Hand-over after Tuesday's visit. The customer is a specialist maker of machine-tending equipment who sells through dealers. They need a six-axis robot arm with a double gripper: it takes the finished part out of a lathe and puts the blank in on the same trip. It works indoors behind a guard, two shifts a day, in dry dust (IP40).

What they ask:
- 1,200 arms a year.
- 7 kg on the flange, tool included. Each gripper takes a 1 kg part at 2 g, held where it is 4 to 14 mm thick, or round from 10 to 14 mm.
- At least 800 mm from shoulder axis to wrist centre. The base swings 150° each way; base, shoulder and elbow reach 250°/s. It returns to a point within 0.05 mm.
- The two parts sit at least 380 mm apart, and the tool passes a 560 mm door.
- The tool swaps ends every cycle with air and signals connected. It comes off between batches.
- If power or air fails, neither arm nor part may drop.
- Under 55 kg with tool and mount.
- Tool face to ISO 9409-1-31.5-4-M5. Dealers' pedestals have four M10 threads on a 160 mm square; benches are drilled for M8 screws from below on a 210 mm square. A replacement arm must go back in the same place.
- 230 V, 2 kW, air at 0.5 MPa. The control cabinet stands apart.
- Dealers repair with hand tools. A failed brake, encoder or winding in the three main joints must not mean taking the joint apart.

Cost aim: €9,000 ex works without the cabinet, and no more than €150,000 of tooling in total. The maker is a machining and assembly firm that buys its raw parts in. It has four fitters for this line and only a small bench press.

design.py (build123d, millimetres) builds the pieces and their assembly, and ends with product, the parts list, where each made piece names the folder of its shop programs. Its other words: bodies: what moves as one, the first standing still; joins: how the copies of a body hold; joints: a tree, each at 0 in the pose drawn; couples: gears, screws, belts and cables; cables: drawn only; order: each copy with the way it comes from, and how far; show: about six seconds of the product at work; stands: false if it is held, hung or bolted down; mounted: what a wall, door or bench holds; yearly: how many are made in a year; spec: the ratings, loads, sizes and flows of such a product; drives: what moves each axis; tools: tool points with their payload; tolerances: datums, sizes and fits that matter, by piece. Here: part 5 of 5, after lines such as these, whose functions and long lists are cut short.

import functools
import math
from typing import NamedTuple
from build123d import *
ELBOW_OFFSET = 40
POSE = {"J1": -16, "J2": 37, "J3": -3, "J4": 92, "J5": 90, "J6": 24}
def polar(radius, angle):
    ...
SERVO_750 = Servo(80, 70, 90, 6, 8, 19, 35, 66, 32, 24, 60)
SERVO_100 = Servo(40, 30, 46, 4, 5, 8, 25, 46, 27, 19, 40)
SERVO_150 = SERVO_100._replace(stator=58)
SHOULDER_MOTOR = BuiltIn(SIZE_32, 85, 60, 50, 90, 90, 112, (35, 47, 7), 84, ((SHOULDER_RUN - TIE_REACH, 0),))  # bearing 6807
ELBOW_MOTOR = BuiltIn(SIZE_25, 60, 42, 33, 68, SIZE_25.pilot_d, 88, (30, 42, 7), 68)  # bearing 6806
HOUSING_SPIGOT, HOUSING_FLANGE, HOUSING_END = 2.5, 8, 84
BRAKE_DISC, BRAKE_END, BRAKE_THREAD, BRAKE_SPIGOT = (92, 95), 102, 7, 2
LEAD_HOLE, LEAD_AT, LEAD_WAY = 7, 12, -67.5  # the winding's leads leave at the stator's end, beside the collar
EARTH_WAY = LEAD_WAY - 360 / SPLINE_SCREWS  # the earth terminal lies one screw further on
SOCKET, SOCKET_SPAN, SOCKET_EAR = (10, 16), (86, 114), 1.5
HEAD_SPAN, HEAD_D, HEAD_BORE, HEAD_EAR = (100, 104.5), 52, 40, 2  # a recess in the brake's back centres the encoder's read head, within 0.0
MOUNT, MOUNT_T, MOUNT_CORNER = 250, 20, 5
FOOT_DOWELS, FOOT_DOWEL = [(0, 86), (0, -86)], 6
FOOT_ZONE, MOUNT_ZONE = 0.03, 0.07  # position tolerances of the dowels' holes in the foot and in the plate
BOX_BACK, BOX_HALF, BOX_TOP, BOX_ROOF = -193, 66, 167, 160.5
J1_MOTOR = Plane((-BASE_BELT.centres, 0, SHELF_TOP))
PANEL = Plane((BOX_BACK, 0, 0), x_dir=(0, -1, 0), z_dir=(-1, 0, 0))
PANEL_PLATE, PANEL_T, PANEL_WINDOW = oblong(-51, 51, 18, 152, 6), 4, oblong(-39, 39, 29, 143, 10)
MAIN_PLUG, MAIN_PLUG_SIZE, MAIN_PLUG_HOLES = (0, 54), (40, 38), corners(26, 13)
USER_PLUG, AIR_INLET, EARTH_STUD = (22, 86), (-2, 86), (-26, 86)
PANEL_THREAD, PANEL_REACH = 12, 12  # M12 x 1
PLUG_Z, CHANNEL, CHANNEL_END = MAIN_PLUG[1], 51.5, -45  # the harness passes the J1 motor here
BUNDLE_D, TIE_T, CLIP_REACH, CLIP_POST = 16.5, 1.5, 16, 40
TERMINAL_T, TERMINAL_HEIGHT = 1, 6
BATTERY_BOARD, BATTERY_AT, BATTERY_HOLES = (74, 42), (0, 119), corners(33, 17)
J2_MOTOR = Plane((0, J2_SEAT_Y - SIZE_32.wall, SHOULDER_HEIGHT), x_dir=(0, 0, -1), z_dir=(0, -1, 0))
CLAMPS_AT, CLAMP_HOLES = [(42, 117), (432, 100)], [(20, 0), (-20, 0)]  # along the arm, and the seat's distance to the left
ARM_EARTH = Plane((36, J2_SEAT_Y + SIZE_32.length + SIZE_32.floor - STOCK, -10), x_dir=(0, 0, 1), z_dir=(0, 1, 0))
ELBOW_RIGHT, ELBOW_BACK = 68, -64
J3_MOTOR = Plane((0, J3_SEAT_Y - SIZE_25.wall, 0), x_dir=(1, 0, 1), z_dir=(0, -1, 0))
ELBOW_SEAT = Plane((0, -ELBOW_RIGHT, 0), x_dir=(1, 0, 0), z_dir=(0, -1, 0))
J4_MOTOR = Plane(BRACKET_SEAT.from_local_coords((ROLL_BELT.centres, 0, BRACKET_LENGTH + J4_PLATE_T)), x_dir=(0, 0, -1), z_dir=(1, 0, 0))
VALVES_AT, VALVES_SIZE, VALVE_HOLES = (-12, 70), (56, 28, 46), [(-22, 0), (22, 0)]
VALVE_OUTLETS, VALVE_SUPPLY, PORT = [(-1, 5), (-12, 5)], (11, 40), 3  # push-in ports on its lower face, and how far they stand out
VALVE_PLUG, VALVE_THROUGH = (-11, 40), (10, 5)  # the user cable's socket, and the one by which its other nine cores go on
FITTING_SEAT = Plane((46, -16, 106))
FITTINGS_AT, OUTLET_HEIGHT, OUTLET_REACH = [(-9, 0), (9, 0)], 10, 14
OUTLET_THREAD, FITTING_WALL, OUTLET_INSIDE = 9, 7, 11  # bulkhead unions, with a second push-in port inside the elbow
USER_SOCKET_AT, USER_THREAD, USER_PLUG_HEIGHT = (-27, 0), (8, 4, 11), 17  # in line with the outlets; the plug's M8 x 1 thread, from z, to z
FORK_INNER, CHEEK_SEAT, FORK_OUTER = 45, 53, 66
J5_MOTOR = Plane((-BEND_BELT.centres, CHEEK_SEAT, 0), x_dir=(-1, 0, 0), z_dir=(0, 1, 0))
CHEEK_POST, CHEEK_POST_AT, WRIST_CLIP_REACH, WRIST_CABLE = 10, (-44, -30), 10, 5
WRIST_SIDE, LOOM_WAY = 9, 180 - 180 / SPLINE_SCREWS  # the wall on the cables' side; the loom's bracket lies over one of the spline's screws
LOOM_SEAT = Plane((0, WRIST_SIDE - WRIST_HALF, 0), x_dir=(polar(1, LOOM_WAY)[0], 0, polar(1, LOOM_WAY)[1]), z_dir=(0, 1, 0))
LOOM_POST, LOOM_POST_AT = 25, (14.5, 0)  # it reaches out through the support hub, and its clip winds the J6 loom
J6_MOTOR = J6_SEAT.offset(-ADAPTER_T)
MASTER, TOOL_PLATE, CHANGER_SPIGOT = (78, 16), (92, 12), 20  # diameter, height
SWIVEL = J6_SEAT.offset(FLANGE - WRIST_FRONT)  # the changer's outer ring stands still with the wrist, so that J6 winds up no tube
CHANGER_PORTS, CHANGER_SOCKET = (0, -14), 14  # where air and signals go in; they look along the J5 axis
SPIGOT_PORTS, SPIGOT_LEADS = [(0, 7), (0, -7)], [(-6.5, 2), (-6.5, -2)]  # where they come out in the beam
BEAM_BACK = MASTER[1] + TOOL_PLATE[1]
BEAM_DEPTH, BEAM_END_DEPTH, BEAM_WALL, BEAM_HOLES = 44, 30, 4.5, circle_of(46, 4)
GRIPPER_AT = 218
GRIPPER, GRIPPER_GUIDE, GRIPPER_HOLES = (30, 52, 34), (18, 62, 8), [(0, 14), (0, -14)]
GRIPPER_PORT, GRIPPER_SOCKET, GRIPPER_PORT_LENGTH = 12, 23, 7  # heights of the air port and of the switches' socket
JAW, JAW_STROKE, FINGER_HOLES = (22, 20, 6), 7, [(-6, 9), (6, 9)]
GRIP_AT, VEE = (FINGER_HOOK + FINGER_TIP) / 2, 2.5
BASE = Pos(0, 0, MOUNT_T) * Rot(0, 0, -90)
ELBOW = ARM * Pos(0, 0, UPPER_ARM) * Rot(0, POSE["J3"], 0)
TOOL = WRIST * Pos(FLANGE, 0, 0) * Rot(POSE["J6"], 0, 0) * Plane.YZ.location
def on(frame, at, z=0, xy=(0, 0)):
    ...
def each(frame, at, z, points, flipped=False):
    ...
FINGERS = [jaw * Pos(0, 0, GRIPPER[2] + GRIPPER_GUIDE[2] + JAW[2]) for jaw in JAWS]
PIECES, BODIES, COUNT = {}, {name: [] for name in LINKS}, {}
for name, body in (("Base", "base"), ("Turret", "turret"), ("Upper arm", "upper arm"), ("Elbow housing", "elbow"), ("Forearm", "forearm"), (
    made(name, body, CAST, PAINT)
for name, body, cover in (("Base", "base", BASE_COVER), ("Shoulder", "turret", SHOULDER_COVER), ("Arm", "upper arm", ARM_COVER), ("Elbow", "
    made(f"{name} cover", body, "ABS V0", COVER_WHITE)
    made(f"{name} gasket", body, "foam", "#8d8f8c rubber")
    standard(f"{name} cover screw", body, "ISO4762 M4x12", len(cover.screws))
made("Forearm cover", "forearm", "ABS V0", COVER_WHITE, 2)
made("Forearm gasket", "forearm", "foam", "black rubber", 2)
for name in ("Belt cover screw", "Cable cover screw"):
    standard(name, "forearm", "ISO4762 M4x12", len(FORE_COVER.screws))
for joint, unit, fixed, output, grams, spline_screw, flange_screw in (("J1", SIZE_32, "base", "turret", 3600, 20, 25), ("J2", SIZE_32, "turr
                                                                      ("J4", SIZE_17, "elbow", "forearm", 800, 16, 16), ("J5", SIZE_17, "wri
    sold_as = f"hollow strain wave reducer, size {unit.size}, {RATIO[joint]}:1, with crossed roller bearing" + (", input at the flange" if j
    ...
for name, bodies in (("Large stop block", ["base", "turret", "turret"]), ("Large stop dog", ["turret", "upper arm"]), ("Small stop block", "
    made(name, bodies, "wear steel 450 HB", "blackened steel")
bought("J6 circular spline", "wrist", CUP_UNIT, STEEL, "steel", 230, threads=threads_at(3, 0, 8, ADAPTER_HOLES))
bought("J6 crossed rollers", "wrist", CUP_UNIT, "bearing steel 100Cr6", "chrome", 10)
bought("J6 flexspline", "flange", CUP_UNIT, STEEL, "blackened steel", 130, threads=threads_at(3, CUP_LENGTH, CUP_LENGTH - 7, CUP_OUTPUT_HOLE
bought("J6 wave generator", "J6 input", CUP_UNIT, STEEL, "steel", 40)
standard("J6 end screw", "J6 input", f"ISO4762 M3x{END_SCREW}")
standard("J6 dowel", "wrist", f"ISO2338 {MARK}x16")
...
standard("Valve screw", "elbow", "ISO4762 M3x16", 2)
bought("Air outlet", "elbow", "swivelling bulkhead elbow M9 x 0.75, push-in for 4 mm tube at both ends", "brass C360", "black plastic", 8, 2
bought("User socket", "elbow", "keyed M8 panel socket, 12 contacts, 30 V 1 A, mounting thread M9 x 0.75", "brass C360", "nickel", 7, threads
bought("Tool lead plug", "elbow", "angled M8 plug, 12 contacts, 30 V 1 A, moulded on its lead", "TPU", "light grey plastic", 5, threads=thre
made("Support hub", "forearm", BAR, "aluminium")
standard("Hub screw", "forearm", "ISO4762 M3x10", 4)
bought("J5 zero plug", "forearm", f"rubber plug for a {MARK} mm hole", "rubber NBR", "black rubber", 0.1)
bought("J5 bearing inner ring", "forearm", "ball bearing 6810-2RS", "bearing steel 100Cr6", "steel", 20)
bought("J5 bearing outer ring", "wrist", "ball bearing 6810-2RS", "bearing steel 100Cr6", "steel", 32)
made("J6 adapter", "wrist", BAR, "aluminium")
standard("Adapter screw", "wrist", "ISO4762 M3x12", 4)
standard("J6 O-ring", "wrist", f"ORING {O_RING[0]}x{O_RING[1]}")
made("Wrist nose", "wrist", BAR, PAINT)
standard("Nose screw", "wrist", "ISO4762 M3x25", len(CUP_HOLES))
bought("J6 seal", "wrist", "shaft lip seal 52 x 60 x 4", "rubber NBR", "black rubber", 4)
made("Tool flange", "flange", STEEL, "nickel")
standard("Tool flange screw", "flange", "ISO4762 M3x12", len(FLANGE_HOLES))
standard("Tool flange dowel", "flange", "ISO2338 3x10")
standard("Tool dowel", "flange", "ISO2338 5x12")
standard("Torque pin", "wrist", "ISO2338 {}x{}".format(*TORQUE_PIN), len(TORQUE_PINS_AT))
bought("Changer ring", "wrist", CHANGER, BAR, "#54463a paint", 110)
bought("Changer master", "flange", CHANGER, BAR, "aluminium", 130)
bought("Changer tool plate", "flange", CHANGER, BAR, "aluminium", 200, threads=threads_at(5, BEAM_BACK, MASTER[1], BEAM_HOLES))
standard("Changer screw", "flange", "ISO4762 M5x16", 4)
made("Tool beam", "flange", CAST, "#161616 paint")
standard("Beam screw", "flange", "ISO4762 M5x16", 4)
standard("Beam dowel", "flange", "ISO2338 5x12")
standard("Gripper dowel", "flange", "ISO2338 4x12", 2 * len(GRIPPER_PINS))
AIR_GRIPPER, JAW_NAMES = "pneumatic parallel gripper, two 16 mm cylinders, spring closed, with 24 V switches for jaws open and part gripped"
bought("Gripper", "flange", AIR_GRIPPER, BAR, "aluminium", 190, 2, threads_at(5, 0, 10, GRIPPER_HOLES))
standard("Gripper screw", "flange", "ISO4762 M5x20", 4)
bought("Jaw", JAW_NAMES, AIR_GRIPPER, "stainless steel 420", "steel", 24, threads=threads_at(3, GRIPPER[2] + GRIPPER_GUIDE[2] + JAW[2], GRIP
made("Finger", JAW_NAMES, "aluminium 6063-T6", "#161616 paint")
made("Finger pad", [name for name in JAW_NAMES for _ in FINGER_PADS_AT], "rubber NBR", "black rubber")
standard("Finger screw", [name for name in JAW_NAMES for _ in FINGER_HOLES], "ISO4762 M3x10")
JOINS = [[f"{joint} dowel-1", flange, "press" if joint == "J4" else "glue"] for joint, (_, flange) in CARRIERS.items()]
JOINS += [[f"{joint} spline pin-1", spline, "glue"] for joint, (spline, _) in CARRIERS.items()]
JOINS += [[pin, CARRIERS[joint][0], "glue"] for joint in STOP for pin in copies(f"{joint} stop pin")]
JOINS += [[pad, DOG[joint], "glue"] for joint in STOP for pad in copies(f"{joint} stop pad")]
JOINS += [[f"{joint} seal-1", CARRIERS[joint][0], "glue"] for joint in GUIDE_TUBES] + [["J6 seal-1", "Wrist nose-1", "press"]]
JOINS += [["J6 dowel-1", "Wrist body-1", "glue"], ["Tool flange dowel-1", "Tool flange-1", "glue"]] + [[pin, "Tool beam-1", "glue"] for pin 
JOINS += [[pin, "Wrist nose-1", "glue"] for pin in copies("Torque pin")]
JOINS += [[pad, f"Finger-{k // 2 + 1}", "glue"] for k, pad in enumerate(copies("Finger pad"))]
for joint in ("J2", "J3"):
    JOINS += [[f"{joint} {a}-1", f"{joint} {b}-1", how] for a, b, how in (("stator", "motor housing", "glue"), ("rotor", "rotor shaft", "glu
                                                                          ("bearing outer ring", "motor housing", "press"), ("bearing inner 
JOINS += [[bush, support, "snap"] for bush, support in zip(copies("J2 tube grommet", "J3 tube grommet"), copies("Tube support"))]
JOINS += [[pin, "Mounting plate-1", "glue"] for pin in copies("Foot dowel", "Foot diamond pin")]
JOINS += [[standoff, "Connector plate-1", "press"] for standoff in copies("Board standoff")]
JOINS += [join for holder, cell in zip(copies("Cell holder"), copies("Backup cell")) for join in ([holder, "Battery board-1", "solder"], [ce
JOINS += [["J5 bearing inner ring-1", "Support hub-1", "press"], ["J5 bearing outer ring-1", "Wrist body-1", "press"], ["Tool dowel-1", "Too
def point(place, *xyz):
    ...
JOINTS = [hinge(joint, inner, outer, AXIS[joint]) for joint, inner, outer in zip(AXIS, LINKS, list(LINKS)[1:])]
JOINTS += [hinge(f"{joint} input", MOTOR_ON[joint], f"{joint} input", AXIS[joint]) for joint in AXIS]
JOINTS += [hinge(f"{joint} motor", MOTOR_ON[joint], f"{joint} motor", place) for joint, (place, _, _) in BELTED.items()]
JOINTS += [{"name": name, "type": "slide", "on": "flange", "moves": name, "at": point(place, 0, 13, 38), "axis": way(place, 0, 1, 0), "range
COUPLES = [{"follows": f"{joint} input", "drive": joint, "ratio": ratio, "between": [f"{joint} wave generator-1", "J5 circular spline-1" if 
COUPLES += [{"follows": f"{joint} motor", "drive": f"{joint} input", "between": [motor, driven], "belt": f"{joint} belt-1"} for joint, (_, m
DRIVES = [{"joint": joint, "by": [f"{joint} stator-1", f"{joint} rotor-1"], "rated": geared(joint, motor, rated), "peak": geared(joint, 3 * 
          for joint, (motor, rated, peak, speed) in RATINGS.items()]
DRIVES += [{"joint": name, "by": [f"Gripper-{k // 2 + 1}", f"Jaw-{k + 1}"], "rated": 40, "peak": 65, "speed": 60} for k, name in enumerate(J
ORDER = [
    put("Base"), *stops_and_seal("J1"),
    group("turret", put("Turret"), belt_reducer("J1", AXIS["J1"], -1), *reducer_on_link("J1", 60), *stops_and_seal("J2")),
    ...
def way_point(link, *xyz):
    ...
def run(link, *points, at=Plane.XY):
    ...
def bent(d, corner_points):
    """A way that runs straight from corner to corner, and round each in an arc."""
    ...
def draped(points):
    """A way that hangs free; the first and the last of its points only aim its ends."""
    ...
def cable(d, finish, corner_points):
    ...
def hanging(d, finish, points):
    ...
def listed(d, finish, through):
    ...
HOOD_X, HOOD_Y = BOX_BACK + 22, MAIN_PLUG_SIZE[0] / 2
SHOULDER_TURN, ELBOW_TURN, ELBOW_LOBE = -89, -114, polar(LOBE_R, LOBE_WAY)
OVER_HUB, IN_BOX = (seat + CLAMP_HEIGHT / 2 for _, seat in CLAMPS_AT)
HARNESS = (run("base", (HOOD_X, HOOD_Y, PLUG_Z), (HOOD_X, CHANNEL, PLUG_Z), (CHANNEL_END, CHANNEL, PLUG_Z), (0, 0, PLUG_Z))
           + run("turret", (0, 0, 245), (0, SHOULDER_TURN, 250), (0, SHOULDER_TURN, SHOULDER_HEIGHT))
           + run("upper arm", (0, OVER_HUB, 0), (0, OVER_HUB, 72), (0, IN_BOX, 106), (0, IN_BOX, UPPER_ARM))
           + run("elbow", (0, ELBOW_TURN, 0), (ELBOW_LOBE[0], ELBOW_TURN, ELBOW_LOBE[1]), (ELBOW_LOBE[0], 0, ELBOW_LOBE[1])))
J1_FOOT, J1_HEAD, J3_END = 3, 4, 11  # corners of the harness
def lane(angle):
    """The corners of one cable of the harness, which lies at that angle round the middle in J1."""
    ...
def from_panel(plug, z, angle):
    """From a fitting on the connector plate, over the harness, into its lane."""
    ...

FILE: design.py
def on_valves(port, out):
    """A point before a port on the manifold's lower face."""
    return run("elbow", (VALVES_AT[0] + port[0], VALVES_AT[1] - VALVES_SIZE[1] / 2 - PORT - out, port[1]), at=ELBOW_SEAT)


def to_valves(angle, port):
    """A line that parts from the harness beyond the J3 tie, level with its port."""
    corner_points = lane(angle)[J1_HEAD:J3_END + 1]
    x, _, z = (ELBOW.inverse() * Pos(corner_points[-1][1])).position
    return corner_points[:-1] + run("elbow", (x, -ELBOW_RIGHT - port[1], z)) + on_valves(port, 12) + on_valves(port, 0)


def to_socket(link, at, motor, turn):
    """The last two corners of an axis cable, which plugs into a built-in motor's socket from the cover's side."""
    return run(link, *[(*polar(motor.socket_r, LEAD_WAY), z) for z in (turn, SOCKET_SPAN[1])], at=at)


def motor_leads(link, at, motor):
    """The winding's, the earth's, the brake's and the encoder's leads, each from its part to the motor's socket."""
    at, r, back, side = Plane(at.location * Rot(0, 0, LEAD_WAY)), motor.socket_r, SOCKET_SPAN[0], SOCKET[1] / 2
    coil, head, aside = (HOUSING_END + BRAKE_END) / 2, BRAKE_END + 1.4, side + 10
    winding = run(link, (motor.stator_d / 2 - 1, 0, LEAD_AT), (motor.stator_d / 2 + 12, 0, LEAD_AT), (r + 1, 0, back), at=at)
    earth = run(link, (*polar(motor.reducer.spline_pcd / 2 + 6, EARTH_WAY - LEAD_WAY), HOUSING_FLANGE + TERMINAL_HEIGHT), (r + 3.5, -5, back), at=at)
    brake = run(link, (math.sqrt(motor.brake_d**2 / 4 - aside**2), aside, coil), (r, aside, coil), (r, side, coil), at=at)
    encoder = run(link, (math.sqrt(HEAD_D**2 / 4 - (side - 2)**2), side - 2, head), (r - SOCKET[0] / 2, side - 2, head), at=at)
    return [cable(3.5, "orange rubber", winding), cable(2, "green plastic", earth), cable(2.5, "red plastic", brake), cable(2.5, "grey plastic", encoder)]


def valve_line(finish, outlet, fitting, y, sunk=6):
    """From the manifold, in through the window beside the J3 brake, round the J4 motor and up into an outlet or the user socket."""
    x0, low = VALVES_AT[0] + outlet[0], VALVES_AT[1] - VALVES_SIZE[1] / 2 - PORT - 12.5
    x1, y1, z1 = FITTING_SEAT.from_local_coords((*fitting, -OUTLET_INSIDE))
    return cable(4, finish, on_valves(outlet, -sunk) + on_valves(outlet, 12.5) + run("elbow", (x0, y, low), (x1, y, z1 - 13), (x1, y1, z1 - 13), (x1, y1, z1 + sunk)))


def tool_line(d, outlet, height, side, *loop):
    """From the changer's spigot, along the open front of the beam, to a gripper's port or socket."""
    port = (-GRIPPER[0] / 2 - GRIPPER_PORT_LENGTH, side * GRIPPER_AT, BEAM_BACK + BEAM_DEPTH + height)
    return hanging(d, "black plastic", run("flange", *[(*outlet, z) for z in (0, BEAM_BACK + 4)], *loop, (-44, side * (GRIPPER_AT - 36), port[2]), (-47, side * (GRIPPER_AT - 12), port[2]), port, (0, port[1] - 4 * side, port[2])))


def outer_line(k, fitting, height, angle):
    """From the elbow to the changer's ring. The tool's lead and the two tubes hang side by side, in a loop whose slack lets J4 and J5 run to their ends."""
    outlet = run("elbow", *[(fitting[0], -y, height) for y in (0, OUTLET_REACH, OUTLET_REACH + 10)], at=FITTING_SEAT)
    down = run("elbow", (50 + 14 * k, -70 - k, 116), (80 + 4 * k, -88 - 3 * k, 86 + 2 * k), (122 - 4 * k, -88 - 4 * k, 30 - 3 * k))
    loop = run("forearm", *[(x + 3 * k, y - 3 * k, z + 3 * k) for x, y, z in ((-268, -124, 74), (-230, -204, 48), (-168, -250, -2), (-106, -234, -76))], (-46 + 5 * k, -164, -108))
    port = run("wrist", *[(*polar(r, a), MASTER[1] / 2) for r, a in ((MASTER[0] / 2 + 45, 0.6 * angle + 5), (MASTER[0] / 2 + PORT, angle), (0, 0))], at=SWIVEL)
    return hanging(4, "black plastic", outlet + down + loop + port)


J4_LANE, CHEEK_RUN = 2.7, -CHEEK_SEAT - CHEEK_POST - TIE_T - WRIST_CABLE / 2
WRIST_LOOP = (41, 42, 42, 42, 41, 38.5, 35.5, 32.5, 30, 27.5)  # radii of the J6 loom's spiral, at even steps from the cheek's clip to the wrist's


def wrist_loom(corner_points):
    """Between its two clips the J6 loom lies as a clock spring of a turn and a half, which J5 winds up to two turns; from the wrist's clip to the plug it lies still."""
    (x, z), clip_r, level = CHEEK_POST_AT, LOOM_POST_AT[0] + WRIST_CLIP_REACH, -LOOM_POST - TIE_T - WRIST_CABLE / 2
    step = (LOOM_WAY - POSE["J5"] + 450) / (len(WRIST_LOOP) + 1)
    cheek = run("forearm", *[(x + by, CHEEK_RUN, z - WRIST_CLIP_REACH) for by in (-30, 5, -x)])
    spiral = [way_point("forearm", polar(r, step * k - 90)[0], CHEEK_RUN + max(0, 33 - r) / 2, polar(r, step * k - 90)[1]) for k, r in enumerate(WRIST_LOOP, 1)]
    socket = LOOM_SEAT.to_local_coords(J6_MOTOR.from_local_coords(SERVO_100.socket))
    still = run("wrist", (clip_r, 5, level), (clip_r, -26, level), (-16, -15, level - 3), (socket.X, socket.Y, 2), tuple(socket), at=LOOM_SEAT)
    return listed(WRIST_CABLE, "orange rubber", bent(WRIST_CABLE, corner_points + cheek[:2]) + draped(cheek[1:] + spiral + still[:1]) + bent(WRIST_CABLE, still))

# Electrics. The controller stands in its own cabinet: 230 V, 2 kVA, behind a 10 A breaker. Its rails: 325 V DC, 30 A peak, for the six servo amplifiers; 24 V, 5 A; 5 V, 1 A.
#   The main receptacle's 42 contacts: 18 phases, six brakes and their return, six RS-485 pairs, 5 V and 0 V, the battery's alarm, two spare. Earth leads them.
#   Each axis has a loom of loose, greased ETFE wires in a braided sleeve, which bears twisting as no jacketed cable does: U, V, W and earth, the brake pair (0.9 mm thick),
#   and a screened encoder lead (2.8 mm thick) with 5 V, 0 V, the battery line and the RS-485 pair. The amplifiers guard the windings by current and time.
#   J1: 750 W, 4.4 A rated and 13 A peak, 15 A amplifier, 0.75 mm2. J2: 1 kW, 5.3 and 16 A, 20 A amplifier, 0.75 mm2. J3: 500 W, 3.2 and 9.6 A, 10 A amplifier, 0.5 mm2.
#   J4 and J5: 150 W, 1.3 and 4.2 A; J6: 100 W, 0.9 and 2.8 A; 5 A amplifiers, 0.3 mm2. With power wires 1.5 and 1.1 mm thick, the looms lay up to 5.7 and 5 mm.
#   Brakes: 24 V; 0.42 A at J1, 0.75 at J2, 0.54 at J3 and 0.25 at J4 to J6, each from its amplifier's 1 A brake output; without current they are closed.
#   Encoders: J1 and J4 to J6 inside their motors, J2 and J3 behind their brakes; each 5 V, 80 mA, to its amplifier's serial input. All six count turns on the battery.
#   Battery board: 3.6 V, under 1 mA, by the battery lead to the back of the main receptacle and from there to all six encoders.
#   Earth: terminals on the connector plate, the J2 and J3 motor housings and the upper arm, which takes it from J3's loom; forearm and wrist have it by their motors' frames.
#   Valves: two of 24 V, 42 mA, from the controller's 0.5 A outputs by the user receptacle and three cores of the user cable, 0.14 mm2. The other nine go on to the user socket on the elbow.
#   Tool: its lead takes six of them to the changer's slip ring: 24 V, 0 V, and each gripper's switches for jaws open and part gripped, 10 mA each, to the controller's inputs. Three stay free.
#   Air: 0.5 MPa from the inlet to the valves, through the two bulkhead elbows, and by the outer tubes and the changer's rotary feed-through to the grippers, which it opens. The valves vent into the arm, which is open at the base.
#   Stop: the buttons on pendant and cabinet and the guard's switch open two channels. The drives slow the arm, and after a safety-rated delay of 1 s the channels take the torque off all amplifiers and the 24 V off all brakes.
#   If the mains fail, a buffer in the cabinet feeds drives and brakes for the same 1 s.
#   The arm has no fan, senses no contact, and works behind a guard.
# Each loom ends in a keyed plug at its motor's socket. The crimped contacts are drawn through the joints bare, and unlatch from the plug when a belt round them is changed; the plugs aren't drawn
CABLES = [
    cable(6, "orange rubber", run("base", (HOOD_X, -HOOD_Y, PLUG_Z), (HOOD_X, -CHANNEL, PLUG_Z), (-41, -CHANNEL, 69), (-41, 0, 69)) + run("base", SERVO_750.socket, at=J1_MOTOR)),
    cable(6, "orange rubber", lane(60)[:J1_HEAD + 2] + to_socket("turret", J2_MOTOR, SHOULDER_MOTOR, J2_MOTOR.origin.Y - SHOULDER_TURN + 1)),
    cable(6, "orange rubber", HARNESS[:J3_END + 1] + to_socket("elbow", J3_MOTOR, ELBOW_MOTOR, J3_MOTOR.origin.Y - ELBOW_TURN)),
    cable(5, "orange rubber", lane(0)[:-1] + run("elbow", (41.3, -64, 33)) + run("elbow", (SERVO_150.socket[0] + 22, *SERVO_150.socket[1:]), SERVO_150.socket, at=J4_MOTOR)),
    cable(5, "orange rubber", lane(240)[:-1] + run("elbow", (41, 0, ELBOW_OFFSET + J4_LANE)) + run("forearm", (-194, J4_LANE, 0), (-176, 13, 0)) + run("forearm", SERVO_150.socket, at=J5_MOTOR)),
    wrist_loom(lane(300)[:-1] + run("elbow", (44, 0, ELBOW_OFFSET - J4_LANE)) + run("forearm", (-186, -J4_LANE, 0), (-170, CHEEK_RUN, 0))),
    cable(5, "grey rubber", from_panel(USER_PLUG, 96, 180) + to_valves(180, VALVE_PLUG)),
    cable(6, "blue plastic", from_panel(AIR_INLET, 84, 120) + to_valves(120, VALVE_SUPPLY)),
    *motor_leads("turret", J2_MOTOR, SHOULDER_MOTOR), *motor_leads("elbow", J3_MOTOR, ELBOW_MOTOR),
    cable(2.5, "red plastic", run("base", (BOX_BACK + 14, -32, BATTERY_AT[1]), (BOX_BACK + 36, -32, BATTERY_AT[1]), (BOX_BACK + 36, -32, 66), (BOX_BACK + 28, -HOOD_Y, 66))),
    cable(2.5, "green plastic", run("base", (BOX_BACK + TERMINAL_HEIGHT, 8 - EARTH_STUD[0], EARTH_STUD[1]), (BOX_BACK + 17, 8 - EARTH_STUD[0], EARTH_STUD[1]), (BOX_BACK + 17, 12, PLUG_Z + MAIN_PLUG_SIZE[1] / 2))),
    cable(2, "green plastic", run("upper arm", (8, 0, TERMINAL_HEIGHT), (8, 0, 16), at=ARM_EARTH) + run("upper arm", (7, OVER_HUB, 22), (7, OVER_HUB, CLAMPS_AT[0][0]))),
    valve_line("blue plastic", VALVE_OUTLETS[0], FITTINGS_AT[1], 12), valve_line("blue plastic", VALVE_OUTLETS[1], FITTINGS_AT[0], 18), valve_line("grey rubber", VALVE_THROUGH, USER_SOCKET_AT, 24, 0),
    outer_line(-1, USER_SOCKET_AT, USER_PLUG_HEIGHT, CHANGER_SOCKET), *[outer_line(k, FITTINGS_AT[k], OUTLET_HEIGHT, CHANGER_PORTS[k]) for k in (0, 1)],
    tool_line(4, SPIGOT_PORTS[1], GRIPPER_PORT, -1, (0, -16, 58), (0, -49, 90), (0, -93, 124), (0, -136, 154), (0, -164, 158), (-2, -174, 138), (-5, -156, 119), (-10, -116, 104), (-10, -103, 82), (-8, -124, 65), (-16, -158, 77)),
    tool_line(4, SPIGOT_PORTS[0], GRIPPER_PORT, 1, (0, 20, 55), (-4, 70, 66), (-12, 150, 76)),
    *[tool_line(2.5, outlet, GRIPPER_SOCKET, side, (-8, 14 * side, 52), (-17, 70 * side, 68), (-22, 150 * side, 86)) for outlet, side in zip(SPIGOT_LEADS, (1, -1))],
]


def reaching(j1, j2, pitch, j6):
    """The moves to a pose with the tool straight down."""
    return {joint: angle - POSE[joint] for joint, angle in zip(POSE, (j1, j2, pitch - j2, 0, 90 - pitch, j6))}


def jaws(opening):
    return dict.fromkeys(JAW_NAMES, opening)


SHOW = [{"move": reaching(50, 35, 15, 0) | jaws(JAW_STROKE), "seconds": 1.4}, {"move": reaching(50, 52, 42, 0), "seconds": 0.8}, {"move": jaws(0), "seconds": 0.3}, {"move": reaching(50, 10, 10, 0), "seconds": 0.9},
        {"move": reaching(-110, 5, 35, 180), "seconds": 1.5}, {"move": reaching(-110, 30, 66, 180), "seconds": 0.8}, {"move": jaws(JAW_STROKE), "seconds": 0.3}, {"move": reaching(-110, 5, 20, 180), "seconds": 0.8},
        {"move": dict.fromkeys(POSE, 0) | jaws(0), "seconds": 1.4}]

# The air runs in the tubes among the cables; these are its ways through the walls.
FLOWS = [{"of": "air", "bar": 5, "in": point(on(BASE, PANEL, PANEL_T, AIR_INLET), 0, 0, 16), "out": point(on(BASE, PANEL, PANEL_T, AIR_INLET), 0, 0, 1 - PANEL_REACH), "bore": 4}]
FLOWS += [{"of": "air", "bar": 5, "in": point(at, 0, 0, 1 - OUTLET_INSIDE), "out": point(at, 0, 2 - OUTLET_REACH, OUTLET_HEIGHT), "bore": 2.5} for at in each(ELBOW, FITTING_SEAT, 0, FITTINGS_AT)]

# The arm carries 7 kg on its flange, the tool included. Each gripper takes parts of 1 kg: at a friction of 0.5 its pads hold 40 N, twice what such a part asks at 2 g.
GRIP_POINTS = {f"Finger-{k + 1}": point(FINGERS[k], 0, 0, GRIP_AT) for k in (0, 2)}

# The foot's dowel holes are held so close that any base goes on the round pin and the diamond pin of any plate.
TOLERANCES = {piece: {"features": [{"at": [x, y, z], "size": "H7", "position": zone} for x, y in FOOT_DOWELS]}
              for piece, z, zone in (("Base", FOOT_DOWEL, FOOT_ZONE), ("Mounting plate", MOUNT_T - FOOT_DOWEL, MOUNT_ZONE))}

product = {
    "name": "Six-axis industrial arm with a double gripper",
    "yearly": 1200,
    "pieces": PIECES,
    "bodies": BODIES,
    "joins": JOINS,
    "joints": JOINTS,
    "couples": COUPLES,
    "drives": DRIVES,
    "tools": [{"on": "Tool flange-1", "at": point(TOOL, 0, 0, 80), "payload_kg": 7}] + [{"on": finger, "at": at, "payload_kg": 1} for finger, at in GRIP_POINTS.items()],
    "cables": CABLES,
    "order": ORDER,
    "tolerances": TOLERANCES,
    "show": SHOW,
    "stands": False,
    "mounted": ["Mounting plate-1"],
    "spec": {"grams": 42400, "volts": 230, "watts": 2000, "ip": 40, "mates": [["Tool flange-1", "PCD 31.5"], ["Base-1", "holes 160"]], "flows": FLOWS,
             "loads": [{"on": "Tool flange-1", "newtons": 140, "way": [0, 0, -1], "at": point(TOOL, 0, 0, 80)}]
             + [{"on": finger, "newtons": 20, "way": [0, 0, -1], "at": at} for finger, at in GRIP_POINTS.items()]},  # the payloads at 2 g
}
